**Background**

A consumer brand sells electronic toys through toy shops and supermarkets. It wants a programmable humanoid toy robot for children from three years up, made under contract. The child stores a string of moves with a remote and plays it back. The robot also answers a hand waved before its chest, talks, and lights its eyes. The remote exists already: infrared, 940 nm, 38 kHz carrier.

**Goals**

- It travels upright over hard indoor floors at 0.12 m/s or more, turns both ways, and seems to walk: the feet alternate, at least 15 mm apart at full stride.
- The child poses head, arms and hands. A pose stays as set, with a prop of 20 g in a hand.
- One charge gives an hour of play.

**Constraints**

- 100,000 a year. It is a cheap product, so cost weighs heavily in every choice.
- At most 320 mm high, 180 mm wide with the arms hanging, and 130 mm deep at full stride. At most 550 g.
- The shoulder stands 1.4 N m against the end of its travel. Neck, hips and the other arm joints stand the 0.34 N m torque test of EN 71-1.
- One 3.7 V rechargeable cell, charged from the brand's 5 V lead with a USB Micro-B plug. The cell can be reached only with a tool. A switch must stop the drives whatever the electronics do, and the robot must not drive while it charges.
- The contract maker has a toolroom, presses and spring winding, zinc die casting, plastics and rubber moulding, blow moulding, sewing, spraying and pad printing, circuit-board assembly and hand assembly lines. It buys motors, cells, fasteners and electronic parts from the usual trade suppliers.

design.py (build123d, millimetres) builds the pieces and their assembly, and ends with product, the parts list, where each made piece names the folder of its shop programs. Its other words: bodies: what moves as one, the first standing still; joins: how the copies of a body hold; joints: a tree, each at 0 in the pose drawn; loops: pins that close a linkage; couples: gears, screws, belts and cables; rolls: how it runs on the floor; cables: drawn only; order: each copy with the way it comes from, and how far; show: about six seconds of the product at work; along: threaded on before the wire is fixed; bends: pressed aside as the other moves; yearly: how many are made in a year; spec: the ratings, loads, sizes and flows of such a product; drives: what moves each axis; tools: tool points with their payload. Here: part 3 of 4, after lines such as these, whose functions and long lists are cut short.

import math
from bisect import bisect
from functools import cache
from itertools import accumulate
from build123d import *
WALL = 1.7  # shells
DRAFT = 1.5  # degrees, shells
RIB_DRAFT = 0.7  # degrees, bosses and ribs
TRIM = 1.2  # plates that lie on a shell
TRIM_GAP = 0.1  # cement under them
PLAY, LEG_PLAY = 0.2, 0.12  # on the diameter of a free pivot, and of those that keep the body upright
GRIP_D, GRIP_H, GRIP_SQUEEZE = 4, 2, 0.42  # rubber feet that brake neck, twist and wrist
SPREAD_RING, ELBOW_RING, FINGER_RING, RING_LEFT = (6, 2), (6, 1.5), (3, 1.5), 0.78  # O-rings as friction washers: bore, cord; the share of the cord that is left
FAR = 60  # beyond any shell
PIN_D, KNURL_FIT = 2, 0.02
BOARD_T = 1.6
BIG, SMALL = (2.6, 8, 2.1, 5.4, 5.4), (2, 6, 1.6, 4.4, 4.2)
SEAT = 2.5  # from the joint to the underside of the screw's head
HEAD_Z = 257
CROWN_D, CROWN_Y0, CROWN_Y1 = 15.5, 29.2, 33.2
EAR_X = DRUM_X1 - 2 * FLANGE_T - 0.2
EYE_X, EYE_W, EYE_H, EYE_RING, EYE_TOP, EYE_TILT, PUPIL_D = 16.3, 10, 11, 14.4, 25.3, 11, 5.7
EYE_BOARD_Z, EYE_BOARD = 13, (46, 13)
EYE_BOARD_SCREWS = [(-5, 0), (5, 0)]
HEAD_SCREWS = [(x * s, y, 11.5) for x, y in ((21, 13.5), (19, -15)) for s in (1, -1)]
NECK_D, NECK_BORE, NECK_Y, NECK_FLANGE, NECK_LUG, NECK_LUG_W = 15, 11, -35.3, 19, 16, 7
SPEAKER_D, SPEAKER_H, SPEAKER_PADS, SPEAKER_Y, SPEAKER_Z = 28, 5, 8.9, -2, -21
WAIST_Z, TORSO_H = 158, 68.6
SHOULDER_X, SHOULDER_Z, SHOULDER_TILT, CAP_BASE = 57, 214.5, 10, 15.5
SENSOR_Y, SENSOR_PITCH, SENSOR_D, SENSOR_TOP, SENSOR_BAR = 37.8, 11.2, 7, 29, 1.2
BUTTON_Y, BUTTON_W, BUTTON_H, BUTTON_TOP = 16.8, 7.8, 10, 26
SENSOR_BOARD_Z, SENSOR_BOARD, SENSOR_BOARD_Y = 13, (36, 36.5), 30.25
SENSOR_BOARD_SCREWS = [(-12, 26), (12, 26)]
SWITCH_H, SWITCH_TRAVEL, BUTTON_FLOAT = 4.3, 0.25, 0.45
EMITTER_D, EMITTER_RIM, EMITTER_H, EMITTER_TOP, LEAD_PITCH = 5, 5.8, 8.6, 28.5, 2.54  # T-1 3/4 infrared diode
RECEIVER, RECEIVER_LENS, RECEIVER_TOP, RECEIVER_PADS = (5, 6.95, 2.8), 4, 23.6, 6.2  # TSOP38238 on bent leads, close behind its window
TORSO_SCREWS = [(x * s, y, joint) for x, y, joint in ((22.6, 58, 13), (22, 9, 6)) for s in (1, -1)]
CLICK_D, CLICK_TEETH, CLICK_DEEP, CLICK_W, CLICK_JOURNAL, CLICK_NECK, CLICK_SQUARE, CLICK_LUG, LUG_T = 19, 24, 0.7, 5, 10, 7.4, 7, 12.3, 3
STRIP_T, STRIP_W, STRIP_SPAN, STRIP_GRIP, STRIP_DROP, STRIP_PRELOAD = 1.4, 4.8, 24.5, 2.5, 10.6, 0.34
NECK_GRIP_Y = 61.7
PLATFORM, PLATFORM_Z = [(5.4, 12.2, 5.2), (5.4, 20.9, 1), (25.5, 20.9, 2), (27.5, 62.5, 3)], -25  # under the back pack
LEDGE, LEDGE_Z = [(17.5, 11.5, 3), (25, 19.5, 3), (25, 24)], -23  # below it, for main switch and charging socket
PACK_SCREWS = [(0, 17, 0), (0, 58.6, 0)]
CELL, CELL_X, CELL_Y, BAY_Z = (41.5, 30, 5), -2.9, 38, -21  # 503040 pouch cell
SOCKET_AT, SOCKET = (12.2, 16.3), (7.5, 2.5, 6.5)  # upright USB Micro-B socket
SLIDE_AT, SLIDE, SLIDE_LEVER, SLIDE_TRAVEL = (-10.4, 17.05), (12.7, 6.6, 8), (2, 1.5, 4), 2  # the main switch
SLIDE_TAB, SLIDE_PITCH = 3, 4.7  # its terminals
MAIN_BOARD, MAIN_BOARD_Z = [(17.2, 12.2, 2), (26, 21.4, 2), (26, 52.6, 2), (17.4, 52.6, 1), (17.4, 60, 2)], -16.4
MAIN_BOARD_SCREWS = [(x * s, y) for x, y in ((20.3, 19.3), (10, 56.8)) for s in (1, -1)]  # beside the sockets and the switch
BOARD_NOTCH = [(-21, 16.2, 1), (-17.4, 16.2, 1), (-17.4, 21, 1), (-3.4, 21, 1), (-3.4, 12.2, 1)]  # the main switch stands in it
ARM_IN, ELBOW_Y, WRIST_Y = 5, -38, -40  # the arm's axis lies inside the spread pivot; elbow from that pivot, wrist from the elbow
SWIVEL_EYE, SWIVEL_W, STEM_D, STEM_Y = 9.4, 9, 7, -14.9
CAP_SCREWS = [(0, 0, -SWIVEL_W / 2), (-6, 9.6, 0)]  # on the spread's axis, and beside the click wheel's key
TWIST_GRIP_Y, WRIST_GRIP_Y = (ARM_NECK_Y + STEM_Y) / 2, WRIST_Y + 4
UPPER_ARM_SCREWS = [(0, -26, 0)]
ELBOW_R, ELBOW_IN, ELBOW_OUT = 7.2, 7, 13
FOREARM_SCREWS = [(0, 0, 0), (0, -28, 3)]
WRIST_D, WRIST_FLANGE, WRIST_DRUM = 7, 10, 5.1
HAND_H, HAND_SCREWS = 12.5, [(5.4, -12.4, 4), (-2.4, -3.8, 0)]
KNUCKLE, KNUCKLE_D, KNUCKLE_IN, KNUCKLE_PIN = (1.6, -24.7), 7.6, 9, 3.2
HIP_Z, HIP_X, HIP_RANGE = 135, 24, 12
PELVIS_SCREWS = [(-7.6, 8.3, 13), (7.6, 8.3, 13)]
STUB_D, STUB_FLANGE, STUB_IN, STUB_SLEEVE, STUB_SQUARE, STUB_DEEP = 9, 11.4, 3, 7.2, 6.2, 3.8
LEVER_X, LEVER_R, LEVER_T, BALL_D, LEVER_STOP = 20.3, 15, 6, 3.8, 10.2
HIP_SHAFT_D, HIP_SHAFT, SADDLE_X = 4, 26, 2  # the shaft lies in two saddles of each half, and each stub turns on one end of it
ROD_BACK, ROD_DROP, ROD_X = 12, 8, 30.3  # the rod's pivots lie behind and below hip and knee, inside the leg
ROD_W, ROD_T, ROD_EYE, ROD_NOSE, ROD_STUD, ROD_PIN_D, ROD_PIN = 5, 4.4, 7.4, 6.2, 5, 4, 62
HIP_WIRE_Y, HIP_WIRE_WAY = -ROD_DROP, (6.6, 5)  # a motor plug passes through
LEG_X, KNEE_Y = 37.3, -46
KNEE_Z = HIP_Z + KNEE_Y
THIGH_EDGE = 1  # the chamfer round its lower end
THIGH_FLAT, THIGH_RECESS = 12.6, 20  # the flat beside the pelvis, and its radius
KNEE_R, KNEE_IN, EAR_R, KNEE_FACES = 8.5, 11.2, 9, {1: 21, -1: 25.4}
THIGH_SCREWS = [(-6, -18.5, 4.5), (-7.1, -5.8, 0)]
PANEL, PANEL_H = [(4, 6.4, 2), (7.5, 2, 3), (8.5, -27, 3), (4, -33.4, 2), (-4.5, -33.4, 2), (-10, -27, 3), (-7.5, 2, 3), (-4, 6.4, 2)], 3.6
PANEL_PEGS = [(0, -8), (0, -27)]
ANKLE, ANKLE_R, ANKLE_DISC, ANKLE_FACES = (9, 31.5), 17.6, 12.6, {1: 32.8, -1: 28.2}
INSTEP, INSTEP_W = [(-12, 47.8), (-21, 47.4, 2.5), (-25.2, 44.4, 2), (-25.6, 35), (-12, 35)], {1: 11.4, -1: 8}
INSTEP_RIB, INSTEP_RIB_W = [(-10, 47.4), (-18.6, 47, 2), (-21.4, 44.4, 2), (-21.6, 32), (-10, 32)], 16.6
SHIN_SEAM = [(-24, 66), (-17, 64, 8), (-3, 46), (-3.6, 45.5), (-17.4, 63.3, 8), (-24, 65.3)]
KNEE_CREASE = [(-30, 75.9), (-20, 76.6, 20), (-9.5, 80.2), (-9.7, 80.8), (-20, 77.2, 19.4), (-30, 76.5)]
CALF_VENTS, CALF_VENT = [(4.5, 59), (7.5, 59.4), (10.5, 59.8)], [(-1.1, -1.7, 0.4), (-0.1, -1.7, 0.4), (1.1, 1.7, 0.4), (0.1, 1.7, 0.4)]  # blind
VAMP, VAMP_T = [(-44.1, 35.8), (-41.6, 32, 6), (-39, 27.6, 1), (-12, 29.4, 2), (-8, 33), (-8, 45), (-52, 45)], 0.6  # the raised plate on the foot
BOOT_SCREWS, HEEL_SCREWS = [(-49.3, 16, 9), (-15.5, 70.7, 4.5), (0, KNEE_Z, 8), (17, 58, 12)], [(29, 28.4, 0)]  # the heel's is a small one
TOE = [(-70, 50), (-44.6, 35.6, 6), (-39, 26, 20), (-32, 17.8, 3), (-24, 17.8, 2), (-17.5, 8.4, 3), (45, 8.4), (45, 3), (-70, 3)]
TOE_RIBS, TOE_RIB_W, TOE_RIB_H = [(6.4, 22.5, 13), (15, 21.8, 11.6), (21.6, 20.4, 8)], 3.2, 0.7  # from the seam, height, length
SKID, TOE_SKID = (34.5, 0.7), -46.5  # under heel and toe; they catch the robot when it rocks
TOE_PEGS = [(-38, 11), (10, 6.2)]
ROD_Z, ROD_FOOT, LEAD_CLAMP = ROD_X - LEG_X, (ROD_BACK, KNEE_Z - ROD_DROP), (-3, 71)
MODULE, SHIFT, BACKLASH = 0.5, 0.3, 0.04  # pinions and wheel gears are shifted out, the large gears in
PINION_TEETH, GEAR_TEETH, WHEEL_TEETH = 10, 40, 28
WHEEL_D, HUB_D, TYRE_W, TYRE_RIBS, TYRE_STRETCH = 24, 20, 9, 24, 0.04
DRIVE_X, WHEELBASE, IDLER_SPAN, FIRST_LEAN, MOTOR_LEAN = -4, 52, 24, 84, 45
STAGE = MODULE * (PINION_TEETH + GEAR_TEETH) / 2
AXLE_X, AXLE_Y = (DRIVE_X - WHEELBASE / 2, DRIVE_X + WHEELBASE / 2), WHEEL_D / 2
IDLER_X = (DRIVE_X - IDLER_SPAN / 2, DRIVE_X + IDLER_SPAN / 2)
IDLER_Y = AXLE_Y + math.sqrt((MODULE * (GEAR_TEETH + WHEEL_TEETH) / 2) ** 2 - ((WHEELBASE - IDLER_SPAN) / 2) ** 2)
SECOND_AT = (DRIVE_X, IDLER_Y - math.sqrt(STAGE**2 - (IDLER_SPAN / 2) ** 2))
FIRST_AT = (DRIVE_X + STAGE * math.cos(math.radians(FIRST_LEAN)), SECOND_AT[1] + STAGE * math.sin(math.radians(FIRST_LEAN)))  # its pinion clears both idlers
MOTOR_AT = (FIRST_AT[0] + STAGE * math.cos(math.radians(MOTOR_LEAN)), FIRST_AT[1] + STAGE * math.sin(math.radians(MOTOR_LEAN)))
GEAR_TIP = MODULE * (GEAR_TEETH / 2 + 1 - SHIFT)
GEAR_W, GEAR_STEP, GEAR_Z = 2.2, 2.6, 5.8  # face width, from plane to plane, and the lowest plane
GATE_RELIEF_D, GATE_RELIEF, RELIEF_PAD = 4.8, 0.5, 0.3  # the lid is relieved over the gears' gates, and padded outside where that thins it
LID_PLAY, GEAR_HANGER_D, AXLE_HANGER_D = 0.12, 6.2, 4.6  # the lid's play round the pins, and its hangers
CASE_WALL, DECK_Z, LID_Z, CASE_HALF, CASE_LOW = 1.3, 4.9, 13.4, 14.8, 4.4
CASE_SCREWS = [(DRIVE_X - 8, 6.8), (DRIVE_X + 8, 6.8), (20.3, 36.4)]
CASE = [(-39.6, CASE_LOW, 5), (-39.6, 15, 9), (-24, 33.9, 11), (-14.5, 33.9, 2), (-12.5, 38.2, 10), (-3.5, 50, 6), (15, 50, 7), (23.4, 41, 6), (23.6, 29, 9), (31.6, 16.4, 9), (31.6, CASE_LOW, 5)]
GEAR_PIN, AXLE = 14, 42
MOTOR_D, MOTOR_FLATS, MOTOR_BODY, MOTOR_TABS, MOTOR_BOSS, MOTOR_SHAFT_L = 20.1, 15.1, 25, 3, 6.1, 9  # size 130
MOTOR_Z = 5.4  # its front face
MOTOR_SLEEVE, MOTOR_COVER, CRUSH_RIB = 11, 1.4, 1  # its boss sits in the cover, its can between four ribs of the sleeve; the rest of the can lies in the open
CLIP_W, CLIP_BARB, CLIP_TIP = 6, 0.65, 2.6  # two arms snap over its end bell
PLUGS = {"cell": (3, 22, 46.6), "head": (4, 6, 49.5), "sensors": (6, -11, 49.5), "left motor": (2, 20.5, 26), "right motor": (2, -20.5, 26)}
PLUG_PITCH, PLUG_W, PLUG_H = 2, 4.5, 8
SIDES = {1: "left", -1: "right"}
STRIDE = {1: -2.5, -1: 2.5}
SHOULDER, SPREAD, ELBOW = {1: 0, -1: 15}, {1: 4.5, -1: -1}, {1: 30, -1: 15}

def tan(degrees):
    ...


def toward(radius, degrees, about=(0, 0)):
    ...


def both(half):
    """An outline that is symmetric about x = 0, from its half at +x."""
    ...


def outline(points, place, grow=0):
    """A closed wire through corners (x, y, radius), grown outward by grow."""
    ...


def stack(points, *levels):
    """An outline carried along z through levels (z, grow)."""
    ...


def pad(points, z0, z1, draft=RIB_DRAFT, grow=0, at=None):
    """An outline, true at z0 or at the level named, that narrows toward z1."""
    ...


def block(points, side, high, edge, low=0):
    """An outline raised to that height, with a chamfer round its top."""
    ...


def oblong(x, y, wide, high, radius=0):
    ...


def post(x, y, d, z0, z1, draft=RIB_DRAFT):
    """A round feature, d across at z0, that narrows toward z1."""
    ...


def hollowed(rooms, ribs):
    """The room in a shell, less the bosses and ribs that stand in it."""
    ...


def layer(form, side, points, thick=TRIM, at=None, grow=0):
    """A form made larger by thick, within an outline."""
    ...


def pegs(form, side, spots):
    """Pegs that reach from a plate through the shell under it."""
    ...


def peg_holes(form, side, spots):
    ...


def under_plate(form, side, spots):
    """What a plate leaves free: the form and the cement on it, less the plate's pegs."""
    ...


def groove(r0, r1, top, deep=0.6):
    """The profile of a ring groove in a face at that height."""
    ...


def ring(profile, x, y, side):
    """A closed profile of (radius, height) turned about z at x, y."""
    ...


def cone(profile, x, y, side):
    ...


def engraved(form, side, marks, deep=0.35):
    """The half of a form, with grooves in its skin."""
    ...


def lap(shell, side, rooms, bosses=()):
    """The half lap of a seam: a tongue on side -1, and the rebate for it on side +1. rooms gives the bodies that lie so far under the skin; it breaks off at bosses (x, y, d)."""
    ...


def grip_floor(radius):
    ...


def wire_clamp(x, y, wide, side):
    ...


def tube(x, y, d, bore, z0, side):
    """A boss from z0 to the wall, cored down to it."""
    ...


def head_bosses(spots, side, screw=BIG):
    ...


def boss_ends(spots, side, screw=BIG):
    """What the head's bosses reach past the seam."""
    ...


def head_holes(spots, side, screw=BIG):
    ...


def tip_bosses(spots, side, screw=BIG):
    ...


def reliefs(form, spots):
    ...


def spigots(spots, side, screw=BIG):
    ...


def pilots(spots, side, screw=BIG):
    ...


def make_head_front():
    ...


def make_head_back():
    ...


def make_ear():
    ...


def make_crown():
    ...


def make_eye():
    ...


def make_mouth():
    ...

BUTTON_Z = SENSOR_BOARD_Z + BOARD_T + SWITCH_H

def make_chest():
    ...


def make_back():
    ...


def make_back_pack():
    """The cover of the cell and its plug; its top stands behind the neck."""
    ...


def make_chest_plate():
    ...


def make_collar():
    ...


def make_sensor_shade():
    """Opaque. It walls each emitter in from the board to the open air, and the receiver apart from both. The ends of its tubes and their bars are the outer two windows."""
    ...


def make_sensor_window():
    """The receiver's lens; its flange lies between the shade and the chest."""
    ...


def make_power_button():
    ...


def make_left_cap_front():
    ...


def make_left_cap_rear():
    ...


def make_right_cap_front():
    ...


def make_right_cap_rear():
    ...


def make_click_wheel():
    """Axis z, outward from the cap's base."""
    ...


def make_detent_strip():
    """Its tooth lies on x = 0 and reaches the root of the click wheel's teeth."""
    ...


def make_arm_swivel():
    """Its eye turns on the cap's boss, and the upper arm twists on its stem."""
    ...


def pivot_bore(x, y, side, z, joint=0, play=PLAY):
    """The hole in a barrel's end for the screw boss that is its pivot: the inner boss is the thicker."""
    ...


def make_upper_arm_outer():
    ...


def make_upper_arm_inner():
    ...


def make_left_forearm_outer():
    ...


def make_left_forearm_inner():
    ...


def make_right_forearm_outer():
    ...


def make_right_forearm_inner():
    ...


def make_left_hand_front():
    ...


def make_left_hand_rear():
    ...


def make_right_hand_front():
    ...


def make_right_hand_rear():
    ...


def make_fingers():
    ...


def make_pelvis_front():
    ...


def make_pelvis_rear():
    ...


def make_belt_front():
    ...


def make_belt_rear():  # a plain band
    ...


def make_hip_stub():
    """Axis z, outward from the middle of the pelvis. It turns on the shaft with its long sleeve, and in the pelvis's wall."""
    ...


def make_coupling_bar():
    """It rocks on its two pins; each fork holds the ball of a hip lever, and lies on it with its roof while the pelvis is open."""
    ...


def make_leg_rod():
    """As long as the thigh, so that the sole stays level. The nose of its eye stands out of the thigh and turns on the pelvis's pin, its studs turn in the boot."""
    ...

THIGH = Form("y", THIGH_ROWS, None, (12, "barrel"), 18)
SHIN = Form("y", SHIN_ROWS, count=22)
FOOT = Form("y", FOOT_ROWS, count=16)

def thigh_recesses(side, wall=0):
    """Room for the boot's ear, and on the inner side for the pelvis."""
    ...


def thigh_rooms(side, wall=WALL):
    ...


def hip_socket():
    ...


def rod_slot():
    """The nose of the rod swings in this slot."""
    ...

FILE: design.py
@cache
def thigh_half(side):
    skin = THIGH.half(side)
    edge = skin.faces().sort_by(Axis.Y)[0].edges().sort_by(SortBy.LENGTH)[-1]
    with BuildPart() as thigh:
        add(skin.chamfer(THIGH_EDGE, None, [edge]).cut(*thigh_recesses(side)))
        add(post(0, KNEE_Y, 2 * KNEE_R, 0, side * (KNEE_IN - 0.05)))
        knee = pivot_bore(0, KNEE_Y, side, KNEE_IN, BOOT_SCREWS[2][2], LEG_PLAY)
        if side > 0:
            add(hollowed(thigh_rooms(side) + reliefs(THIGH, THIGH_SCREWS), tip_bosses(THIGH_SCREWS, side)), mode=Mode.SUBTRACT)
            add(lap(thigh.part, side, lambda wall: [THIGH.half(1, wall)]), mode=Mode.SUBTRACT)
            add(spigots(THIGH_SCREWS, side))
            add([*pilots(THIGH_SCREWS, side), knee, *peg_holes(THIGH, side, PANEL_PEGS)], mode=Mode.SUBTRACT)
        else:
            housing = pad(oblong(0, 0, STUB_SQUARE + 3, STUB_SQUARE + 3, 1.5), STUB_DEEP + WALL - THIGH_FLAT, -FAR, -RIB_DRAFT)
            add(hollowed(thigh_rooms(side), [housing, *head_bosses(THIGH_SCREWS, side)]), mode=Mode.SUBTRACT)
            add([*lap(thigh.part, side, lambda wall: [THIGH.half(1, wall)]), *boss_ends(THIGH_SCREWS, side)])
            holes = [post(0, 0, BIG[0] + 0.2, 0, -THIGH_FLAT, 0), pad(oblong(0.6, HIP_WIRE_Y, *HIP_WIRE_WAY, 0.6), WALL + 0.5 - THIGH_FLAT, -THIGH_FLAT - 1, 0), rod_slot()]
            add([*head_holes(THIGH_SCREWS, side), knee, hip_socket(), *holes], mode=Mode.SUBTRACT)
    return thigh.part


def make_left_thigh_outer():
    return thigh_half(1)


def make_left_thigh_inner():
    return thigh_half(-1)


def make_right_thigh_outer():
    return mirror(thigh_half(1), Plane.XY)


def make_right_thigh_inner():
    return mirror(thigh_half(-1), Plane.XY)


def panel_room(wall=TRIM + 0.2):
    return THIGH.half(1, wall - PANEL_H) & pad(PANEL, 4, FAR / 2, 4, -wall, 14)


@cache
def make_left_thigh_panel():
    with BuildPart() as panel:
        add(THIGH.half(1, -PANEL_H) & pad(PANEL, 4, FAR / 2, 4, at=14))
        add(hollowed([THIGH.half(1, -TRIM_GAP), panel_room()], pegs(THIGH, 1, PANEL_PEGS)), mode=Mode.SUBTRACT)
    return panel.part


def make_right_thigh_panel():
    return mirror(make_left_thigh_panel(), Plane.XY)


def ankle_cone(side, wall=0):
    face = ANKLE_FACES[side]
    return cone([(ANKLE_R - wall + 0.3, 12), (ANKLE_R - wall, face - 7.5), (ANKLE_DISC + 0.8 - wall, face - 0.8 - wall), (ANKLE_DISC - wall, face - 1.25 * wall)], *ANKLE, side)


def boot_rooms(side, wall=WALL):
    rooms = [
        FOOT.half(side, wall),
        SHIN.half(side, wall),
        ankle_cone(side, wall),
        stack(INSTEP, (-side * 0.6, -wall), (side * (INSTEP_W[side] - wall - 0.3), -wall - 0.5)),
        post(0, KNEE_Z, 2 * EAR_R + 0.8, -side, side * (KNEE_IN + 0.15)),  # for the thigh's barrel
        post(0, KNEE_Z, 2 * (EAR_R - wall), -side * 0.7, side * (KNEE_FACES[side] - wall - 0.4)),
        *(pad(oblong(x, 3, WHEEL_D - 3, 6), -side, side * (TYRE_W / 2 + 1.6), 1) for x in AXLE_X),  # slots in the sole
    ]
    if side < 0:
        rooms.append(pad(INSTEP_RIB, 0.8, wall - INSTEP_RIB_W - 0.1, DRAFT, -wall))
        rooms.append(pad(oblong(ROD_BACK + 1.25, KNEE_Z - 2, 17.5, 8), 1.2, ROD_Z - ROD_T / 2 - 0.3, 0.6, at=ROD_Z))  # for the rod
    return rooms

@cache
def boot_half(side):
    face = KNEE_FACES[side]
    ear = cone([(EAR_R, 0), (EAR_R - 0.25, face - 1.6), (EAR_R - 1.6, face)], 0, KNEE_Z, side)
    grooves = [ring(groove(5.8, 8.4, ANKLE_FACES[side]), *ANKLE, side), ring(groove(4.4, 5.6, face), 0, KNEE_Z, side)]
    line = pad(oblong(*ANKLE, FAR, 0.6), side * 14, side * FAR, 0).cut(ankle_cone(side, 0.3), post(*ANKLE, 2 * ANKLE_DISC + 2.4, 0, side * FAR, 0.55))
    vents = [[(x + u, y + v, r) for u, v, r in CALF_VENT] for x, y in CALF_VENTS if side > 0]
    skids = [pad(oblong(x, SKID[1] + 1.1, 3.4, 2.2, 0.5), 0, side * 5, DRAFT) for x in (SKID[0], TOE_SKID)]
    axles = [tube(x, AXLE_Y, SMALL[3], PIN_D + 0.2, side * CASE_HALF, side) for x in AXLE_X]
    stud_face = ROD_Z + side * (ROD_T / 2 + 0.15)
    stud_bore = cone([((ROD_STUD + LEG_PLAY) / 2 + r, side * stud_face + h) for r, h in ((0.4, -0.1), (0, 0.3), (-0.04, 3.9))], *ROD_FOOT, side)
    ribs = [*axles, tube(*ROD_FOOT, ROD_STUD + 2.4, ROD_STUD - 0.8, stud_face, side), wire_clamp(*LEAD_CLAMP, 5, side)]
    skins, bosses = lambda wall: [FOOT.half(1, wall), SHIN.half(1, wall)], [(*ROD_FOOT, ROD_STUD + 3), (*HEEL_SCREWS[0][:2], SMALL[3] + 0.6)]
    with BuildPart() as boot:
        add(engraved(SHIN, side, [SHIN_SEAM, KNEE_CREASE, *vents]))
        add([FOOT.half(side), layer(FOOT, side, VAMP, VAMP_T, side * 20)])
        add([ankle_cone(side).cut(line), ear, block(INSTEP, side, INSTEP_W[side], 1.2), *skids])
        if side > 0:
            rooms = boot_rooms(side) + reliefs(SHIN, BOOT_SCREWS[1::2])
            web = pad(oblong(ROD_BACK + ROD_STUD + 1.6, ROD_FOOT[1] + 3.6, 8, 6), 1.5, FAR, -0.55)  # ties the stud's boss to the corner
            add(hollowed(rooms, [*ribs, web, *tip_bosses(BOOT_SCREWS, side), *tip_bosses(HEEL_SCREWS, side, SMALL)]), mode=Mode.SUBTRACT)
            add(lap(boot.part, side, skins, bosses), mode=Mode.SUBTRACT)
            stud_boss = post(*ROD_FOOT, ROD_STUD + 2.4, stud_face, 0, -RIB_DRAFT).cut(post(*ROD_FOOT, ROD_STUD - 0.8, stud_face - 0.1, 0.1, 0.55))
            add([*spigots(BOOT_SCREWS, side), *spigots(HEEL_SCREWS, side, SMALL), stud_boss])
            add([*pilots(BOOT_SCREWS, side), *pilots(HEEL_SCREWS, side, SMALL)], mode=Mode.SUBTRACT)
        else:
            add(block(INSTEP_RIB, side, INSTEP_RIB_W, 0.8))
            add(hollowed(boot_rooms(side), [*ribs, *head_bosses(BOOT_SCREWS, side), *head_bosses(HEEL_SCREWS, side, SMALL)]), mode=Mode.SUBTRACT)
            add([*lap(boot.part, side, skins, bosses), *boss_ends(BOOT_SCREWS, side)])
            add([*head_holes(BOOT_SCREWS, side), *head_holes(HEEL_SCREWS, side, SMALL)], mode=Mode.SUBTRACT)
        add([*grooves, *peg_holes(FOOT, side, TOE_PEGS), stud_bore], mode=Mode.SUBTRACT)
    return boot.part


def make_left_boot_outer():
    return boot_half(1)


def make_left_boot_inner():
    return boot_half(-1)


def make_right_boot_outer():
    return mirror(boot_half(1), Plane.XY)


def make_right_boot_inner():
    return mirror(boot_half(-1), Plane.XY)


def toe_ribs(side):
    front = Plane((0, 0, 0), x_dir=(0, 0, 1), z_dir=(-1, 0, 0))
    return [front * pad(oblong(side * z, y, TOE_RIB_W, long, TOE_RIB_W / 2 - 0.1), 30, FAR + 10, 1, at=52) for z, y, long in TOE_RIBS]


def toe_hole():
    return post(*BOOT_SCREWS[0][:2], BIG[4] + 0.6, -SEAT, -FAR, -RIB_DRAFT)


@cache
def toe_half(side):
    """The toe cap, and the band that runs from it round the sole."""
    with BuildPart() as toe:
        add(layer(FOOT, side, TOE, TRIM + TRIM_GAP, side * 20))
        add(FOOT.half(side, -TRIM - TRIM_GAP - TOE_RIB_H) & Compound(toe_ribs(side)))
        add(under_plate(FOOT, side, TOE_PEGS), mode=Mode.SUBTRACT)
        if side < 0:
            add(toe_hole(), mode=Mode.SUBTRACT)
    return toe.part


def make_left_toe_outer():
    return toe_half(1)


def make_left_toe_inner():
    return toe_half(-1)


def make_right_toe_outer():
    return mirror(toe_half(1), Plane.XY)


def make_right_toe_inner():
    return mirror(toe_half(-1), Plane.XY)


# Wheel drive


def gear_outline(teeth, shift):
    """An involute gear of 20 degrees; a tooth lies on +x."""
    pitch_r, pressure = MODULE * teeth / 2, math.radians(20)
    base, tip, root = pitch_r * math.cos(pressure), pitch_r + MODULE * (1 + shift - 0.05), pitch_r - MODULE * (1.25 - shift)
    involute = lambda a: math.tan(a) - a
    half = lambda r: math.degrees((MODULE * (math.pi / 2 + 2 * shift * math.tan(pressure)) - BACKLASH) / (2 * pitch_r) + involute(pressure) - involute(math.acos(min(base / r, 1))))
    start, edges = max(base, root), []
    for k in range(teeth):
        at = lambda r, way, k=k: toward(r, 360 * k / teeth + way * half(r))
        for way in (-1, 1):
            edges.append(Edge.make_three_point_arc(at(start, way), at((start + tip) / 2, way), at(tip, way)))
            if root < start:
                edges.append(Edge.make_line(at(root, way), at(start, way)))
        edges += [Edge.make_line(at(tip, -1), at(tip, 1)), Edge.make_line(at(root, 1), at(root, -1, k + 1))]
    return Face(Wire(edges))


def make_pinion():
    """Pressed on the knurl of the motor's shaft."""
    with BuildPart() as pinion:
        extrude(gear_outline(PINION_TEETH, SHIFT), GEAR_W + 0.2, dir=(0, 0, 1))
        Hole((PIN_D - 0.06) / 2)
    return pinion.part


def pin_bore(z0, z1):
    """A running fit on a pin of 2; a long one opens toward z1."""
    return post(0, 0, PIN_D + 0.12, z0, z1, -0.55 * (abs(z1 - z0) > 5.5))


def make_double_gear():
    with BuildPart() as gear:
        extrude(gear_outline(PINION_TEETH, SHIFT), GEAR_STEP, dir=(0, 0, 1))
        extrude(Pos(Z=GEAR_STEP) * gear_outline(GEAR_TEETH, -SHIFT), GEAR_W, dir=(0, 0, 1))
        add([pin_bore(-0.1, GEAR_STEP + GEAR_W + 0.1), ring(groove(2.8, 7.6, GEAR_STEP + GEAR_W, 0.9), 0, 0, 1)], mode=Mode.SUBTRACT)
    return gear.part


def make_idler():
    with BuildPart() as gear:
        extrude(gear_outline(GEAR_TEETH, -SHIFT), GEAR_W, dir=(0, 0, 1))
        add([pin_bore(-0.1, GEAR_W + 0.1), ring(groove(2.8, 7.6, GEAR_W, 0.9), 0, 0, 1)], mode=Mode.SUBTRACT)
    return gear.part


def make_wheel():
    """Rim, flange and gear in one."""
    r, half = HUB_D / 2, TYRE_W / 2
    with BuildPart() as wheel:
        with BuildSketch(Plane.XZ):
            Polygon((0, -half - 0.2), (2.3, -half - 0.2), (2.4, GEAR_Z + 0.8), (4.9, GEAR_Z + 0.8), (5, half - 0.4), (r - 1.6, half - 0.4), (r - 1.5, -half), (r - 0.4, -half), (r - 0.05, 0.4 - half), (r + 0.05, half),
                    (r + 0.8, half), (r + 0.8, half + 1), (6, half + 1), (6, GEAR_Z + GEAR_W), (0, GEAR_Z + GEAR_W), align=None)
        revolve(axis=Axis.Z)
        extrude(Pos(Z=half + 1) * gear_outline(WHEEL_TEETH, SHIFT).cut(Face(Wire.make_circle(5.5))), GEAR_Z + GEAR_W - half - 1, dir=(0, 0, 1))
        add([pin_bore(1, GEAR_Z + GEAR_W + 0.1), pin_bore(1, -half - 0.3)], mode=Mode.SUBTRACT)
    return wheel.part


def make_tyre():
    with BuildPart() as tyre:
        with BuildSketch(Plane.XY.offset(-TYRE_W / 2)):
            Circle(WHEEL_D / 2)
            Circle((1 - TYRE_STRETCH) * HUB_D / 2, mode=Mode.SUBTRACT)
            with PolarLocations(WHEEL_D / 2 + 0.15, TYRE_RIBS, 180 / TYRE_RIBS):
                Circle(0.6, mode=Mode.SUBTRACT)
        extrude(amount=TYRE_W)
    return tyre.part


def motor_outline(grow=0):
    """The section of can and end bell, with the flats up and down."""
    r, flat = MOTOR_D / 2 + grow, MOTOR_FLATS / 2 + grow
    x = math.sqrt(r * r - flat * flat)
    return Wire([Edge.make_line((-x, flat), (x, flat)), Edge.make_three_point_arc((x, flat), (r, 0), (x, -flat)), Edge.make_line((x, -flat), (-x, -flat)), Edge.make_three_point_arc((-x, -flat), (-r, 0), (-x, flat))])


MOTOR_PLACE = Pos(*MOTOR_AT, MOTOR_Z)


def round_motor(z0, z1, grow):
    """Round the can, from z0 before its front face, opening toward z1."""
    return MOTOR_PLACE * Solid.make_loft([Pos(Z=z) * motor_outline(grow + abs(z - z0) * tan(0.8)) for z in (z0, z1)], ruled=True)


def motor_seat():
    """The motor goes in from behind: the sleeve less its four crush ribs, and the hole that centres its boss."""
    ribs = [cone([(CRUSH_RIB / 2 + 0.06, -1), (CRUSH_RIB / 2 - 0.03, MOTOR_SLEEVE - 2.5), (0.15, MOTOR_SLEEVE - 0.5)], *toward((MOTOR_D + CRUSH_RIB) / 2, angle), -1) for angle in (35, 145, 215, 325)]
    r = MOTOR_BOSS / 2 + 0.03
    return [round_motor(0, -MOTOR_SLEEVE - 0.1, 0.1).cut(*(MOTOR_PLACE * rib for rib in ribs)), MOTOR_PLACE * cone([(r + 0.4, -0.1), (r, 0.3), (r, MOTOR_COVER + 0.1)], 0, 0, 1)]


def clip_ways():
    """The core reaches down these to the barbs."""
    return [MOTOR_PLACE * pad(oblong(0, s * (MOTOR_FLATS / 2 - 0.9), CLIP_W + 0.4, 2), -MOTOR_BODY - 0.05, MOTOR_COVER + 0.2, -0.55) for s in (1, -1)]


def clips():
    end, tip = -MOTOR_BODY - CLIP_TIP, MOTOR_FLATS / 2 - CLIP_BARB
    arms = [pad(oblong(0, s * (tip + 1.05), CLIP_W - 0.5, 2.1), -MOTOR_COVER, end, 0.55, at=-MOTOR_BODY) for s in (1, -1)]
    lead_in = stack(oblong(0, 0, 2 * CLIP_W, 2 * tip), (-MOTOR_BODY - 0.5, -0.05), (end - 0.1, CLIP_BARB + 0.4))
    return [MOTOR_PLACE * arm.cut(lead_in) for arm in arms]


def gear_pins():
    return [FIRST_AT, SECOND_AT, *((x, IDLER_Y) for x in IDLER_X)]


def well(x, wall):
    """The wheel's well, open at the bottom."""
    r, floor = WHEEL_D / 2 + 0.6 + wall, -TYRE_W / 2 - 0.7 - wall
    return post(x, AXLE_Y, 2 * r, floor, DECK_Z - 0.4 if wall else LID_Z + 1.5, -0.8)


def case_rooms(wall=CASE_WALL):
    more = CASE_WALL - wall
    return [pad(CASE, LID_Z + 1, DECK_Z - more, RIB_DRAFT, -wall, LID_Z), *(well(x, more) for x in AXLE_X)]


def make_gear_case():
    floor = -TYRE_W / 2 - 0.7
    above_sole = pad(oblong(DRIVE_X, CASE_LOW + 30.1, 100, 60), LID_Z, -FAR / 2, RIB_DRAFT)
    pin_end = LID_Z + CASE_WALL + 0.3 - GEAR_PIN
    cover = round_motor(MOTOR_COVER, -MOTOR_COVER, 2).cut(post(IDLER_X[1], IDLER_Y, 2 * GEAR_TIP + 1.1, 0, LID_Z, 0))
    with BuildPart() as case:
        add([pad(CASE, LID_Z, DECK_Z - CASE_WALL), *(well(x, CASE_WALL) & above_sole for x in AXLE_X), round_motor(-MOTOR_SLEEVE, -1, CASE_WALL + 0.15), *clips()])
        add([post(x, AXLE_Y, 5.2, floor - 0.5, -CASE_HALF + 0.1) for x in AXLE_X])  # spacers to the boot
        add([post(x, y, 4.4, DECK_Z - 0.5, pin_end - 1.2) for x, y in gear_pins()])
        bosses = [
            *(post(x, y, 4.2, GEAR_Z - 0.1 + GEAR_STEP * ((x, y) == FIRST_AT), DECK_Z - 1, -RIB_DRAFT) for x, y in gear_pins()),
            *(post(x, AXLE_Y, 4.4, floor + 0.4, floor - 1, 0) for x in AXLE_X),
            *(post(x, y, SMALL[3] - 0.2, LID_Z + 2, DECK_Z - 1, -0.55) for x, y in CASE_SCREWS),
        ]
        add(hollowed(case_rooms(), [*bosses, cover]), mode=Mode.SUBTRACT)
        add([post(x, y, SMALL[2] + 0.04, LID_Z + 0.1, DECK_Z, 0.55) for x, y in CASE_SCREWS], mode=Mode.SUBTRACT)
        add([cone([((PIN_D - KNURL_FIT) / 2, pin_end), ((PIN_D - KNURL_FIT) / 2, pin_end + 2.8), (PIN_D / 2 + 0.02, pin_end + 3), (PIN_D / 2 + 0.12, LID_Z)], x, y, 1) for x, y in gear_pins()], mode=Mode.SUBTRACT)
        add([*axle_holes(), *motor_seat(), *clip_ways()], mode=Mode.SUBTRACT)
    return case.part


def axle_holes():
    """Each axle is pressed through its well's floor."""
    floor = -TYRE_W / 2 - 0.7
    return [cone([(PIN_D / 2 + 0.5, -CASE_HALF), (PIN_D / 2 + 0.3, floor - 2.4), ((PIN_D - KNURL_FIT) / 2, floor - 2.3), ((PIN_D - KNURL_FIT) / 2, floor + 0.5)], x, AXLE_Y, 1) for x in AXLE_X]


def gate_relief(at, z):
    """In the lid's face at z, so that a gear bears on the rim of its hub and its gate runs free."""
    return post(*at, GATE_RELIEF_D, z - 0.1, z + GATE_RELIEF, 0)


def make_gear_case_lid():
    """Its hangers keep the gears down; each is open on the side where a large gear passes."""
    top = GEAR_Z + GEAR_W + 0.2
    hangers = [(SECOND_AT, top + GEAR_STEP, FIRST_AT), *(((x, IDLER_Y), top, SECOND_AT) for x in IDLER_X), *(((x, AXLE_Y), top, SECOND_AT) for x in AXLE_X)]
    seats = [*((at, z) for at, z, _ in hangers), (FIRST_AT, LID_Z)]
    with BuildPart() as lid:
        add([pad(CASE, LID_Z, LID_Z + CASE_WALL, 0, -0.3), post(*FIRST_AT, GATE_RELIEF_D + 2 * CASE_WALL, LID_Z + 0.5, LID_Z + CASE_WALL + RELIEF_PAD, 0)])
        add([post(*at, GEAR_HANGER_D if at in gear_pins() else AXLE_HANGER_D, LID_Z + 0.5, z, 0.55).cut(post(*gear, 2 * STAGE - 0.8, LID_Z + 0.6, z - 0.1, -0.55)) for at, z, gear in hangers])
        add([post(*at, PIN_D + LID_PLAY, LID_Z + CASE_WALL + RELIEF_PAD + 0.1, z - 0.1, -0.55) for at, z in seats], mode=Mode.SUBTRACT)
        add([gate_relief(at, z) for at, z in seats if at in gear_pins()], mode=Mode.SUBTRACT)
        add([post(*at, d, LID_Z - 0.1, LID_Z + CASE_WALL + 0.1, 0) for at, d in [(MOTOR_AT, GATE_RELIEF_D), *((at, SMALL[0] + 0.2) for at in CASE_SCREWS)]], mode=Mode.SUBTRACT)
    return lid.part


# Boards


BOARD_OUTLINES = {"main": both(MAIN_BOARD)[:-1] + BOARD_NOTCH, "sensor": oblong(0, SENSOR_BOARD_Y, *SENSOR_BOARD, 2), "eye": oblong(0, 0, *EYE_BOARD, 2)}


def board(name, holes):
    with BuildPart() as bare:
        with BuildSketch():
            add(Face(outline(BOARD_OUTLINES[name], Vector)))
            with Locations(*holes):
                Circle((SMALL[0] + 0.2) / 2, mode=Mode.SUBTRACT)
        extrude(amount=BOARD_T, dir=(0, 0, 1))
    return bare.part


def contacts(ways, x, y, pitch=PLUG_PITCH):
    return [(x + (n - (ways - 1) / 2) * pitch, y) for n in range(ways)]


def make_main_board():
    return board("main", MAIN_BOARD_SCREWS)


def make_sensor_board():
    return board("sensor", SENSOR_BOARD_SCREWS)


def make_eye_board():
    return board("eye", EYE_BOARD_SCREWS)


# Bought parts


def make_screw(d, length):
    """A pan-head tapping screw."""
    with BuildPart() as screw:
        with BuildSketch(Plane.XZ):
            Polygon((0, -length), (0.1 * d, -length), (d / 2, 0.8 * d - length), (d / 2, 0), (0.95 * d, 0), (0.95 * d, 0.48 * d), (0.64 * d, 0.83 * d), (0, 0.83 * d), align=None)
        revolve(axis=Axis.Z)
        with BuildSketch(Plane.XY.offset(0.4 * d)):  # cross recess
            Rectangle(d, 0.22 * d)
            Rectangle(0.22 * d, d)
        extrude(amount=d, mode=Mode.SUBTRACT)
    return screw.part


def make_o_ring(bore, cord):
    with BuildPart() as o_ring:
        Torus((bore + cord) / 2, cord / 2)
    return o_ring.part


def make_friction_pad():
    with BuildPart() as foot:
        Cone(0.85 * GRIP_D / 2, GRIP_D / 2, GRIP_H, align=(Align.CENTER, Align.CENTER, Align.MAX))
    return foot.part


def make_pin(length, d=PIN_D):
    with BuildPart() as pin:
        Cylinder(d / 2, length, align=(Align.CENTER, Align.CENTER, Align.MIN))
        chamfer(pin.edges().filter_by(GeomType.CIRCLE), d / 10)
    return pin.part


def make_motor():
    with BuildPart() as motor:
        extrude(Face(motor_outline()), MOTOR_BODY, dir=(0, 0, -1))
        fillet(motor.faces().sort_by(Axis.Z)[-1].edges(), 0.9)
        Cylinder(MOTOR_BOSS / 2, 1.6, align=(Align.CENTER, Align.CENTER, Align.MIN))
        Cylinder(PIN_D / 2 + 0.02, 5.2, mode=Mode.SUBTRACT)
        with Locations((0, 0, -MOTOR_BODY)):
            Cylinder(MOTOR_BOSS / 2, MOTOR_TABS / 2, align=(Align.CENTER, Align.CENTER, Align.MAX))
            with Locations((-MOTOR_D / 3, 0), (MOTOR_D / 3, 0)):
                Box(0.4, 2, MOTOR_TABS, align=(Align.CENTER, Align.CENTER, Align.MAX))  # terminals
    return motor.part


def make_motor_shaft():
    with BuildPart() as shaft:
        with Locations((0, 0, -2.5)):
            Cylinder(PIN_D / 2, MOTOR_SHAFT_L + 2.5, align=(Align.CENTER, Align.CENTER, Align.MIN))
        chamfer(shaft.edges().group_by(Axis.Z)[-1], 0.2)
    return shaft.part


def make_speaker():
    r = SPEAKER_D / 2
    with BuildPart() as speaker:
        with BuildSketch(Plane.XZ):
            Polygon((0, -0.9), (4.9, -1.8), (r - 2, -0.5), (r - 2, 0), (r, 0), (r, -1.1), (r - 2.3, -1.1), (r - 2.6, -3.1), (6.75, -3.1), (6.75, -SPEAKER_H), (0, -SPEAKER_H), align=None)
        revolve(axis=Axis.Z)
        with Locations((0, -SPEAKER_PADS, -3.4)):
            Box(5.1, 3.6, 0.6)  # terminals
    return speaker.part


def make_cell():
    with BuildPart() as cell:
        with Locations((-2.25, 0, CELL[2] / 2)):
            Box(CELL[0] - 4.5, CELL[1], CELL[2])
        fillet(cell.edges().filter_by(Axis.X), 0.3 * CELL[2])
        with Locations((CELL[0] / 2 - 2.25, 0, CELL[2] / 2)):
            Box(4.5, CELL[1] - 1.5, 3.6)  # protection board under tape
    return cell.part


def make_charge_socket():
    with BuildPart() as socket:
        Box(*SOCKET, align=(Align.CENTER, Align.CENTER, Align.MIN))
        with BuildSketch(Plane.XY.offset(SOCKET[2])):
            RectangleRounded(6.9, 1.85, 0.5)
            with Locations((0, 0.3)):
                Rectangle(5, 0.6, mode=Mode.SUBTRACT)  # tongue
        extrude(amount=-3.5, mode=Mode.SUBTRACT)
    return socket.part


def make_main_switch():
    with BuildPart() as switch:
        Box(*SLIDE, align=(Align.CENTER, Align.CENTER, Align.MIN))
        with Locations((0, 0, SLIDE[2])):
            Box(SLIDE_LEVER[0] + SLIDE_TRAVEL, SLIDE_LEVER[1] + 0.1, 4, mode=Mode.SUBTRACT)
        with Locations(*contacts(3, 0, 0, SLIDE_PITCH)):
            Box(0.7, 1.6, SLIDE_TAB, align=(Align.CENTER, Align.CENTER, Align.MAX))  # terminals
    return switch.part


def make_main_switch_lever():
    """At off."""
    with BuildPart() as lever:
        with Locations((-SLIDE_TRAVEL / 2, 0, SLIDE[2] - 2)):
            Box(*SLIDE_LEVER[:2], SLIDE_LEVER[2] + 2, align=(Align.CENTER, Align.CENTER, Align.MIN))
    return lever.part


def make_emitter():
    """It stands on its leads, which end at the board."""
    r, top = EMITTER_D / 2, EMITTER_TOP - SENSOR_BOARD_Z - BOARD_T
    with BuildPart() as emitter:
        with Locations((0, 0, top - EMITTER_H)):
            Cylinder(EMITTER_RIM / 2, 1, align=(Align.CENTER, Align.CENTER, Align.MIN))
            Cylinder(r, EMITTER_H, align=(Align.CENTER, Align.CENTER, Align.MIN))
        fillet(emitter.edges().sort_by(Axis.Z)[-1], r - 0.2)
        with Locations(*contacts(2, 0, 0, LEAD_PITCH)):
            Box(0.5, 0.5, top - EMITTER_H, align=(Align.CENTER, Align.CENTER, Align.MIN))
    return emitter.part


def make_receiver():
    """Round the axis of its lens; its leads end at the board."""
    wide, long, thick = RECEIVER
    top = RECEIVER_TOP - SENSOR_BOARD_Z - BOARD_T
    with BuildPart() as receiver:
        with Locations((0, 0, top - 1)):
            Cylinder(RECEIVER_LENS / 2, RECEIVER_LENS / 2 + 1, align=(Align.CENTER, Align.CENTER, Align.MIN))
        fillet(receiver.edges().sort_by(Axis.Z)[-1], RECEIVER_LENS / 2 - 0.2)
        with Locations((0, (wide - long) / 2, top - thick / 2)):
            Box(wide, long, thick)
        with Locations(*contacts(3, 0, -RECEIVER_PADS, LEAD_PITCH)):
            Box(0.5, 0.4, top - thick + 1.2, align=(Align.CENTER, Align.CENTER, Align.MIN))
            with Locations((0, 1, top - thick + 1)):
                Box(0.5, 2, 0.4)
    return receiver.part


def make_switch():
    with BuildPart() as switch:
        Box(6, 6, 3.5, align=(Align.CENTER, Align.CENTER, Align.MIN))
        with Locations((0, 2.25, 0.15), (0, -2.25, 0.15)):
            Box(9, 0.7, 0.3)
        with Locations((0, 0, 2)):
            Cylinder(1.8, 2, align=(Align.CENTER, Align.CENTER, Align.MIN), mode=Mode.SUBTRACT)
    return switch.part


def make_switch_plunger():
    with BuildPart() as plunger:
        with Locations((0, 0, 2 + SWITCH_TRAVEL)):
            Cylinder(1.75, SWITCH_H - 2 - SWITCH_TRAVEL, align=(Align.CENTER, Align.CENTER, Align.MIN))
    return plunger.part


def make_plug(ways):
    """A keyed plug in its socket."""
    with BuildPart() as plug:
        Box(PLUG_PITCH * (ways + 1) - 0.1, PLUG_W, 6, align=(Align.CENTER, Align.CENTER, Align.MIN))
        Box(PLUG_PITCH * (ways + 1) - 1.2, PLUG_W - 1.4, PLUG_H, align=(Align.CENTER, Align.CENTER, Align.MIN))
        with Locations((0, PLUG_W / 2 - 0.5, 0)):
            Box(1, 0.6, PLUG_H - 1, align=(Align.CENTER, Align.CENTER, Align.MIN))  # key
    return plug.part


# Where each link lies

FRONT, ACROSS = Plane.XZ.location, Plane.YZ.location  # a seam that faces forward, and one that faces +x
OUTWARD = {1: ACROSS, -1: Rot(Z=180) * ACROSS}
AT_HEAD, AT_TORSO, AT_PELVIS = (Pos(Z=z) * FRONT for z in (HEAD_Z, WAIST_Z, HIP_Z))
AT_SHOULDER = {s: Pos(s * SHOULDER_X, 0, SHOULDER_Z) * Rot(Y=-s * SHOULDER_TILT) for s in SIDES}
AT_CAP = {s: AT_SHOULDER[s] * Rot(X=-SHOULDER[s]) for s in SIDES}
AT_SWIVEL = {s: AT_CAP[s] * Rot(Y=-s * SPREAD[s]) for s in SIDES}
AT_ARM = {s: AT_SWIVEL[s] * Pos(X=-s * ARM_IN) for s in SIDES}
AT_FOREARM = {s: AT_ARM[s] * Pos(Z=ELBOW_Y) * Rot(X=-ELBOW[s]) for s in SIDES}
AT_HAND = {s: AT_FOREARM[s] * Pos(Z=WRIST_Y) for s in SIDES}
AT_KNUCKLE = {s: AT_HAND[s] * Pos(s * KNUCKLE[0], 0, KNUCKLE[1]) for s in SIDES}
AT_HIP = {s: Pos(Z=HIP_Z) * Rot(X=-STRIDE[s]) for s in SIDES}
AT_THIGH = {s: AT_HIP[s] * Pos(X=s * LEG_X) * ACROSS for s in SIDES}
AT_BOOT = {s: Pos((AT_THIGH[s] * Pos(Y=KNEE_Y)).position) * Pos(Z=-KNEE_Z) * ACROSS for s in SIDES}
AT_ROD = {s: Pos(s * ROD_X, ROD_BACK, -ROD_DROP) * AT_HIP[s] * OUTWARD[s] for s in SIDES}
AT_BAR = Pos(Z=HIP_Z + LEVER_R) * Rot(Z=math.degrees(math.asin(LEVER_R / LEVER_X * math.sin(math.radians(STRIDE[1])))))
AT_MAIN_BOARD, AT_SENSOR_BOARD, AT_EYE_BOARD = AT_TORSO * Pos(Z=MAIN_BOARD_Z), AT_TORSO * Pos(Z=SENSOR_BOARD_Z), AT_HEAD * Pos(Z=EYE_BOARD_Z)
AT_SWITCH = AT_SENSOR_BOARD * Pos(0, BUTTON_Y, BOARD_T)
AT_PLUG = {name: AT_MAIN_BOARD * (Pos(x, y) * Rot(Z=90) * Rot(Y=180) if name == "cell" else Pos(x, y, BOARD_T)) for name, (_, x, y) in PLUGS.items()}
AT_SOCKET = AT_MAIN_BOARD * Pos(*SOCKET_AT) * Rot(X=180)
AT_SLIDE = AT_TORSO * Pos(*SLIDE_AT, LEDGE_Z + WALL + SLIDE[2]) * Rot(X=180)
HALF_TURN = {1: Rot(), -1: Rot(Z=180)}


def meshed(driver, turn, teeth, at, its_teeth):
    """The angle at which a gear at that place meshes with the driver."""
    line = math.degrees(math.atan2(at[1] - driver[1], at[0] - driver[0]))
    return line + 180 + 180 / its_teeth - (turn - line) * teeth / its_teeth


FIRST_TURN = meshed(MOTOR_AT, 0, PINION_TEETH, FIRST_AT, GEAR_TEETH)
SECOND_TURN = meshed(FIRST_AT, FIRST_TURN, PINION_TEETH, SECOND_AT, GEAR_TEETH)
IDLER_TURNS = [meshed(SECOND_AT, SECOND_TURN, PINION_TEETH, (x, IDLER_Y), GEAR_TEETH) for x in IDLER_X]
WHEEL_TURNS = [meshed((x, IDLER_Y), turn, GEAR_TEETH, (axle, AXLE_Y), WHEEL_TEETH) for x, turn, axle in zip(IDLER_X, IDLER_TURNS, AXLE_X)]


def driven(frame, spots, side, z):
    """Screws whose heads bear at z and look toward side; rubber feet are placed alike."""
    return [frame * Pos(x, y, z) * Rot(X=90 - 90 * side) for x, y in spots]


def closing(frame, spots, s=1):
    """The screws of a pair of shells; s = -1 for a pair that is mirrored in its seam."""
    return [place for x, y, joint in spots for place in driven(frame, [(x, y)], -s, s * (joint - SEAT))]


def handed(spots, s):
    return [(s * x, y, joint) for x, y, joint in spots]


BIG_SCREWS = {
    "head": closing(AT_HEAD, HEAD_SCREWS),
    "torso": closing(AT_TORSO, TORSO_SCREWS),
    "pack": closing(AT_TORSO * Pos(Z=PLATFORM_Z), PACK_SCREWS),
    "pelvis": closing(AT_PELVIS, PELVIS_SCREWS),
}
SMALL_SCREWS = {
    "eye board": driven(AT_EYE_BOARD, EYE_BOARD_SCREWS, -1, 0),
    "sensor board": driven(AT_SENSOR_BOARD, SENSOR_BOARD_SCREWS, -1, 0),
    "main board": driven(AT_MAIN_BOARD, MAIN_BOARD_SCREWS, 1, BOARD_T),
}
GRIPS = {"neck": driven(AT_TORSO, [(0, NECK_GRIP_Y)], 1, grip_floor(NECK_FLANGE / 2))[0]}
for s, side in SIDES.items():
    GRIPS |= {
        f"{side} twist outer": driven(AT_ARM[s] * ACROSS, [(0, TWIST_GRIP_Y)], s, s * grip_floor(STEM_D / 2))[0],
        f"{side} twist inner": driven(AT_ARM[s] * ACROSS, [(0, TWIST_GRIP_Y)], -s, -s * grip_floor(STEM_D / 2))[0],
        f"{side} wrist": driven(AT_FOREARM[s] * ACROSS, [(0, WRIST_GRIP_Y)], s, s * grip_floor(WRIST_FLANGE / 2))[0],
    }
    BIG_SCREWS |= {
        f"{side} cap": closing(AT_CAP[s] * FRONT, handed(CAP_SCREWS, s)),
        f"{side} upper arm": closing(AT_ARM[s] * ACROSS, UPPER_ARM_SCREWS, s),
        f"{side} forearm": closing(AT_FOREARM[s] * ACROSS, FOREARM_SCREWS, s),
        f"{side} thigh": closing(AT_THIGH[s], THIGH_SCREWS, s),
        f"{side} hip": driven(AT_THIGH[s], [(0, 0)], s, s * (STUB_DEEP + WALL - THIGH_FLAT)),
        f"{side} boot": closing(AT_BOOT[s], BOOT_SCREWS, s),
    }
    SMALL_SCREWS |= {
        f"{side} hand": closing(AT_HAND[s] * FRONT, handed(HAND_SCREWS, s)),
        f"{side} heel": closing(AT_BOOT[s], HEEL_SCREWS, s),
        f"{side} drive": driven(AT_BOOT[s], CASE_SCREWS, 1, LID_Z + CASE_WALL),
    }

if __name__ == "__main__":
    ear, eye, swivel, fingers, click_wheel, strip = make_ear(), make_eye(), make_arm_swivel(), make_fingers(), make_click_wheel(), make_detent_strip()
    stub, rod, case, lid, motor, shaft = make_hip_stub(), make_leg_rod(), make_gear_case(), make_gear_case_lid(), make_motor(), make_motor_shaft()
    pinion, double_gear, idler, wheel, tyre = make_pinion(), make_double_gear(), make_idler(), make_wheel(), make_tyre()
    gear_pin, axle, emitter, plugs = make_pin(GEAR_PIN), make_pin(AXLE), make_emitter(), {ways: make_plug(ways) for ways in (2, 3, 4, 6)}
    big_screw, small_screw, friction_pad = make_screw(*BIG[:2]), make_screw(*SMALL[:2]), make_friction_pad()

    spread_ring, elbow_ring, finger_ring = make_o_ring(*SPREAD_RING), make_o_ring(*ELBOW_RING), make_o_ring(*FINGER_RING)
    assembly = Compound(children=[
        AT_TORSO * make_chest(),  # Chest-1
        AT_TORSO * make_back(),  # Back-1
        AT_TORSO * Pos(Z=PLATFORM_Z) * make_back_pack(),  # Back pack-1
        AT_TORSO * make_chest_plate(),  # Chest plate-1
        AT_TORSO * make_collar(),  # Collar-1
        AT_TORSO * make_sensor_window(),  # Sensor window-1
        AT_TORSO * make_sensor_shade(),  # Sensor shade-1
        *[AT_SENSOR_BOARD * Pos(s * SENSOR_PITCH, SENSOR_Y, BOARD_T) * emitter for s in SIDES],  # Emitter
        AT_SENSOR_BOARD * Pos(0, SENSOR_Y, BOARD_T) * make_receiver(),  # Receiver-1
        AT_TORSO * Pos(Z=BUTTON_Z) * make_power_button(),  # Power button-1
        AT_SENSOR_BOARD * make_sensor_board(),  # Sensor board-1
        AT_SWITCH * make_switch(),  # Switch-1
        AT_SWITCH * make_switch_plunger(),  # Switch plunger-1
        AT_MAIN_BOARD * make_main_board(),  # Main board-1
        *[AT_PLUG[f"{side} motor"] * plugs[2] for side in SIDES.values()],  # Motor plug
        AT_PLUG["cell"] * plugs[3],  # Cell plug-1
        AT_PLUG["head"] * plugs[4],  # Head plug-1
        AT_PLUG["sensors"] * plugs[6],  # Sensor plug-1
        AT_SOCKET * make_charge_socket(),  # Charge socket-1
        AT_SLIDE * make_main_switch(),  # Main switch-1
        AT_SLIDE * make_main_switch_lever(),  # Main switch lever-1
        AT_TORSO * Pos(CELL_X, CELL_Y, BAY_Z) * Rot(Y=180) * make_cell(),  # Cell-1
        AT_HEAD * make_head_front(),  # Head front-1
        AT_HEAD * make_head_back(),  # Head back-1
        *[Pos(s * EAR_X, 0, HEAD_Z) * OUTWARD[s] * ear for s in SIDES],  # Ear
        Pos(Z=HEAD_Z + CROWN_Y0) * make_crown(),  # Crown-1
        *[AT_EYE_BOARD * Pos(s * EYE_X, 0, BOARD_T) * HALF_TURN[s] * eye for s in SIDES],  # Eye
        AT_HEAD * make_mouth(),  # Mouth-1
        AT_EYE_BOARD * make_eye_board(),  # Eye board-1
        AT_HEAD * Pos(0, SPEAKER_Y, SPEAKER_Z) * Rot(Y=180) * make_speaker(),  # Speaker-1
        *[AT_SHOULDER[s] * Pos(-s * (CAP_BASE + CLICK_NECK + CLICK_W / 2), 0, -STRIP_DROP) * ACROSS * strip for s in SIDES],  # Detent strip
        *[AT_CAP[s] * Pos(X=-s * CAP_BASE) * OUTWARD[s] * Rot(Z=45 + 45 * s) * click_wheel for s in SIDES],  # Click wheel
        AT_CAP[1] * FRONT * make_left_cap_front(),  # Left cap front-1
        AT_CAP[1] * FRONT * make_left_cap_rear(),  # Left cap rear-1
        AT_CAP[-1] * FRONT * make_right_cap_front(),  # Right cap front-1
        AT_CAP[-1] * FRONT * make_right_cap_rear(),  # Right cap rear-1
        *[AT_SWIVEL[s] * HALF_TURN[s] * FRONT * swivel for s in SIDES],  # Arm swivel
        *[AT_ARM[s] * OUTWARD[s] * make_upper_arm_outer() for s in SIDES],  # Upper arm outer
        *[AT_ARM[s] * OUTWARD[s] * make_upper_arm_inner() for s in SIDES],  # Upper arm inner
        AT_FOREARM[1] * ACROSS * make_left_forearm_outer(),  # Left forearm outer-1
        AT_FOREARM[1] * ACROSS * make_left_forearm_inner(),  # Left forearm inner-1
        AT_FOREARM[-1] * ACROSS * make_right_forearm_outer(),  # Right forearm outer-1
        AT_FOREARM[-1] * ACROSS * make_right_forearm_inner(),  # Right forearm inner-1
        AT_HAND[1] * FRONT * make_left_hand_front(),  # Left hand front-1
        AT_HAND[1] * FRONT * make_left_hand_rear(),  # Left hand rear-1
        AT_HAND[-1] * FRONT * make_right_hand_front(),  # Right hand front-1
        AT_HAND[-1] * FRONT * make_right_hand_rear(),  # Right hand rear-1
        *[AT_KNUCKLE[s] * HALF_TURN[s] * FRONT * fingers for s in SIDES],  # Fingers
        *[AT_CAP[s] * FRONT * Pos(Z=SWIVEL_W / 2 + RING_LEFT * SPREAD_RING[1] / 2) * spread_ring for s in SIDES],  # Spread ring
        *[AT_FOREARM[s] * OUTWARD[s] * Pos(Z=ELBOW_IN + RING_LEFT * ELBOW_RING[1] / 2) * elbow_ring for s in SIDES],  # Elbow ring
        *[AT_KNUCKLE[s] * HALF_TURN[s] * FRONT * Pos(Z=KNUCKLE_IN - RING_LEFT * FINGER_RING[1] / 2) * finger_ring for s in SIDES],  # Finger ring
        *[place * friction_pad for place in GRIPS.values()],  # Friction pad
        AT_PELVIS * make_pelvis_front(),  # Pelvis front-1
        AT_PELVIS * make_pelvis_rear(),  # Pelvis rear-1
        AT_PELVIS * make_belt_front(),  # Belt front-1
        AT_PELVIS * make_belt_rear(),  # Belt rear-1
        *[AT_HIP[s] * OUTWARD[s] * stub for s in SIDES],  # Hip stub
        Pos(-HIP_SHAFT / 2, 0, HIP_Z) * ACROSS * make_pin(HIP_SHAFT, HIP_SHAFT_D),  # Hip shaft-1
        AT_BAR * make_coupling_bar(),  # Coupling bar-1
        Pos(-ROD_PIN / 2, ROD_BACK, HIP_Z - ROD_DROP) * ACROSS * make_pin(ROD_PIN, ROD_PIN_D),  # Rod pin-1
        *[AT_ROD[s] * rod for s in SIDES],  # Leg rod
        AT_THIGH[1] * make_left_thigh_outer(),  # Left thigh outer-1
        AT_THIGH[1] * make_left_thigh_inner(),  # Left thigh inner-1
        AT_THIGH[1] * make_left_thigh_panel(),  # Left thigh panel-1
        AT_THIGH[-1] * make_right_thigh_outer(),  # Right thigh outer-1
        AT_THIGH[-1] * make_right_thigh_inner(),  # Right thigh inner-1
        AT_THIGH[-1] * make_right_thigh_panel(),  # Right thigh panel-1
        AT_BOOT[1] * make_left_boot_outer(),  # Left boot outer-1
        AT_BOOT[1] * make_left_boot_inner(),  # Left boot inner-1
        AT_BOOT[1] * make_left_toe_outer(),  # Left toe outer-1
        AT_BOOT[1] * make_left_toe_inner(),  # Left toe inner-1
        AT_BOOT[-1] * make_right_boot_outer(),  # Right boot outer-1
        AT_BOOT[-1] * make_right_boot_inner(),  # Right boot inner-1
        AT_BOOT[-1] * make_right_toe_outer(),  # Right toe outer-1
        AT_BOOT[-1] * make_right_toe_inner(),  # Right toe inner-1
        *[AT_BOOT[s] * case for s in SIDES],  # Gear case
        *[AT_BOOT[s] * lid for s in SIDES],  # Gear case lid
        *[AT_BOOT[s] * MOTOR_PLACE * motor for s in SIDES],  # Motor
        *[AT_BOOT[s] * MOTOR_PLACE * shaft for s in SIDES],  # Motor shaft
        *[AT_BOOT[s] * Pos(*MOTOR_AT, GEAR_Z + 2 * GEAR_STEP - 0.2) * pinion for s in SIDES],  # Pinion
        *[AT_BOOT[s] * Pos(*FIRST_AT, GEAR_Z + GEAR_STEP) * Rot(Z=FIRST_TURN) * double_gear for s in SIDES],  # Double gear
        *[AT_BOOT[s] * Pos(*SECOND_AT, GEAR_Z) * Rot(Z=SECOND_TURN) * double_gear for s in SIDES],  # Double gear
        *[AT_BOOT[s] * Pos(x, IDLER_Y, GEAR_Z) * Rot(Z=turn) * idler for x, turn in zip(IDLER_X, IDLER_TURNS) for s in SIDES],  # Idler
        *[AT_BOOT[s] * Pos(x, AXLE_Y) * Rot(Z=turn) * wheel for x, turn in zip(AXLE_X, WHEEL_TURNS) for s in SIDES],  # Wheel
        *[AT_BOOT[s] * Pos(x, AXLE_Y) * tyre for x in AXLE_X for s in SIDES],  # Tyre
        *[AT_BOOT[s] * Pos(x, AXLE_Y, -AXLE / 2) * axle for x in AXLE_X for s in SIDES],  # Axle
        *[AT_BOOT[s] * Pos(x, y, LID_Z + CASE_WALL + 0.3 - GEAR_PIN) * gear_pin for x, y in gear_pins() for s in SIDES],  # Gear pin
        *[place * big_screw for places in BIG_SCREWS.values() for place in places],  # Screw
        *[place * small_screw for places in SMALL_SCREWS.values() for place in places],  # Small screw
    ])


def spot(frame, *at):
    return [round(v, 3) for v in (frame * Pos(*at)).position]


def way(frame, *along):
    return [round(v, 5) for v in ((frame * Pos(*along)).position - frame.position).normalized()]


def screws(group):
    name, table = ("Screw", BIG_SCREWS) if group in BIG_SCREWS else ("Small screw", SMALL_SCREWS)
    groups = [g for g, places in table.items() for _ in places]
    return [f"{name}-{k}" for k, g in enumerate(groups, 1) if g == group]


def grip(name):
    return f"Friction pad-{list(GRIPS).index(name) + 1}"


def put(copies, come_from=None, travel=30):
    copies = [copies] if isinstance(copies, str) else copies
    return {"put": copies} | ({"from": list(come_from), "travel": travel} if come_from else {})


def screw_in(group, travel=45):
    return put(screws(group), way((BIG_SCREWS | SMALL_SCREWS)[group][0], 0, 0, 1), travel)


def hinge(name, on, moves, frame, axis, at=(0, 0, 0), limits=None, pose=0, **more):
    joint = {"name": name, "type": "hinge", "on": on, "moves": moves, "at": spot(frame, *at), "axis": way(frame, *axis)}
    return joint | ({"range": [v - pose for v in limits]} if limits else {}) | more


WHITE, BLUE, GREY, NATURAL = "#f4f4f0 plastic", "#14b4ee plastic", "#6c7170 paint", "#e8e6dc plastic"
MOULDED = {
    ("ABS", WHITE): ["Chest", "Back", "Back pack", "Head front", "Head back", "Upper arm outer", "Upper arm inner", "Pelvis front", "Pelvis rear", "Gear case", "Gear case lid",
                     *(f"{side} {link} {half}" for side in ("Left", "Right") for link in ("forearm", "thigh", "boot") for half in ("outer", "inner"))],
    ("ABS", BLUE): ["Chest plate", "Collar", "Power button", "Ear", "Crown", "Mouth", "Fingers", "Left thigh panel", "Right thigh panel",
                    *(f"{side} {link} {half}" for side in ("Left", "Right") for link in ("cap", "hand") for half in ("front", "rear"))],
    ("ABS", GREY): ["Belt front", "Belt rear", *(f"{side} toe {half}" for side in ("Left", "Right") for half in ("outer", "inner"))],
    ("ABS", "#101216 plastic"): ["Sensor shade"],  # filled with carbon black, which stops infrared
    ("PC", "#101216 translucent plastic"): ["Eye", "Sensor window"],  # smoked; light and infrared pass
    ("acetal (POM)", NATURAL): ["Click wheel", "Detent strip", "Arm swivel", "Hip stub", "Coupling bar", "Leg rod", "Pinion", "Double gear", "Idler", "Wheel"],
    ("TPE", "black rubber"): ["Tyre"],
}
MOTOR, SWITCH = "small brushed DC motor 130, 6 V, 12500 rpm, knurled shaft", "surface-mount push switch 6 x 6, 4.3 high, 12 V 50 mA, 1.6 N"
MAIN_SWITCH = "slide switch SPDT, 12.7 x 6.6, 2 mm travel, lever 4, solder terminals, 12 V 3 A"
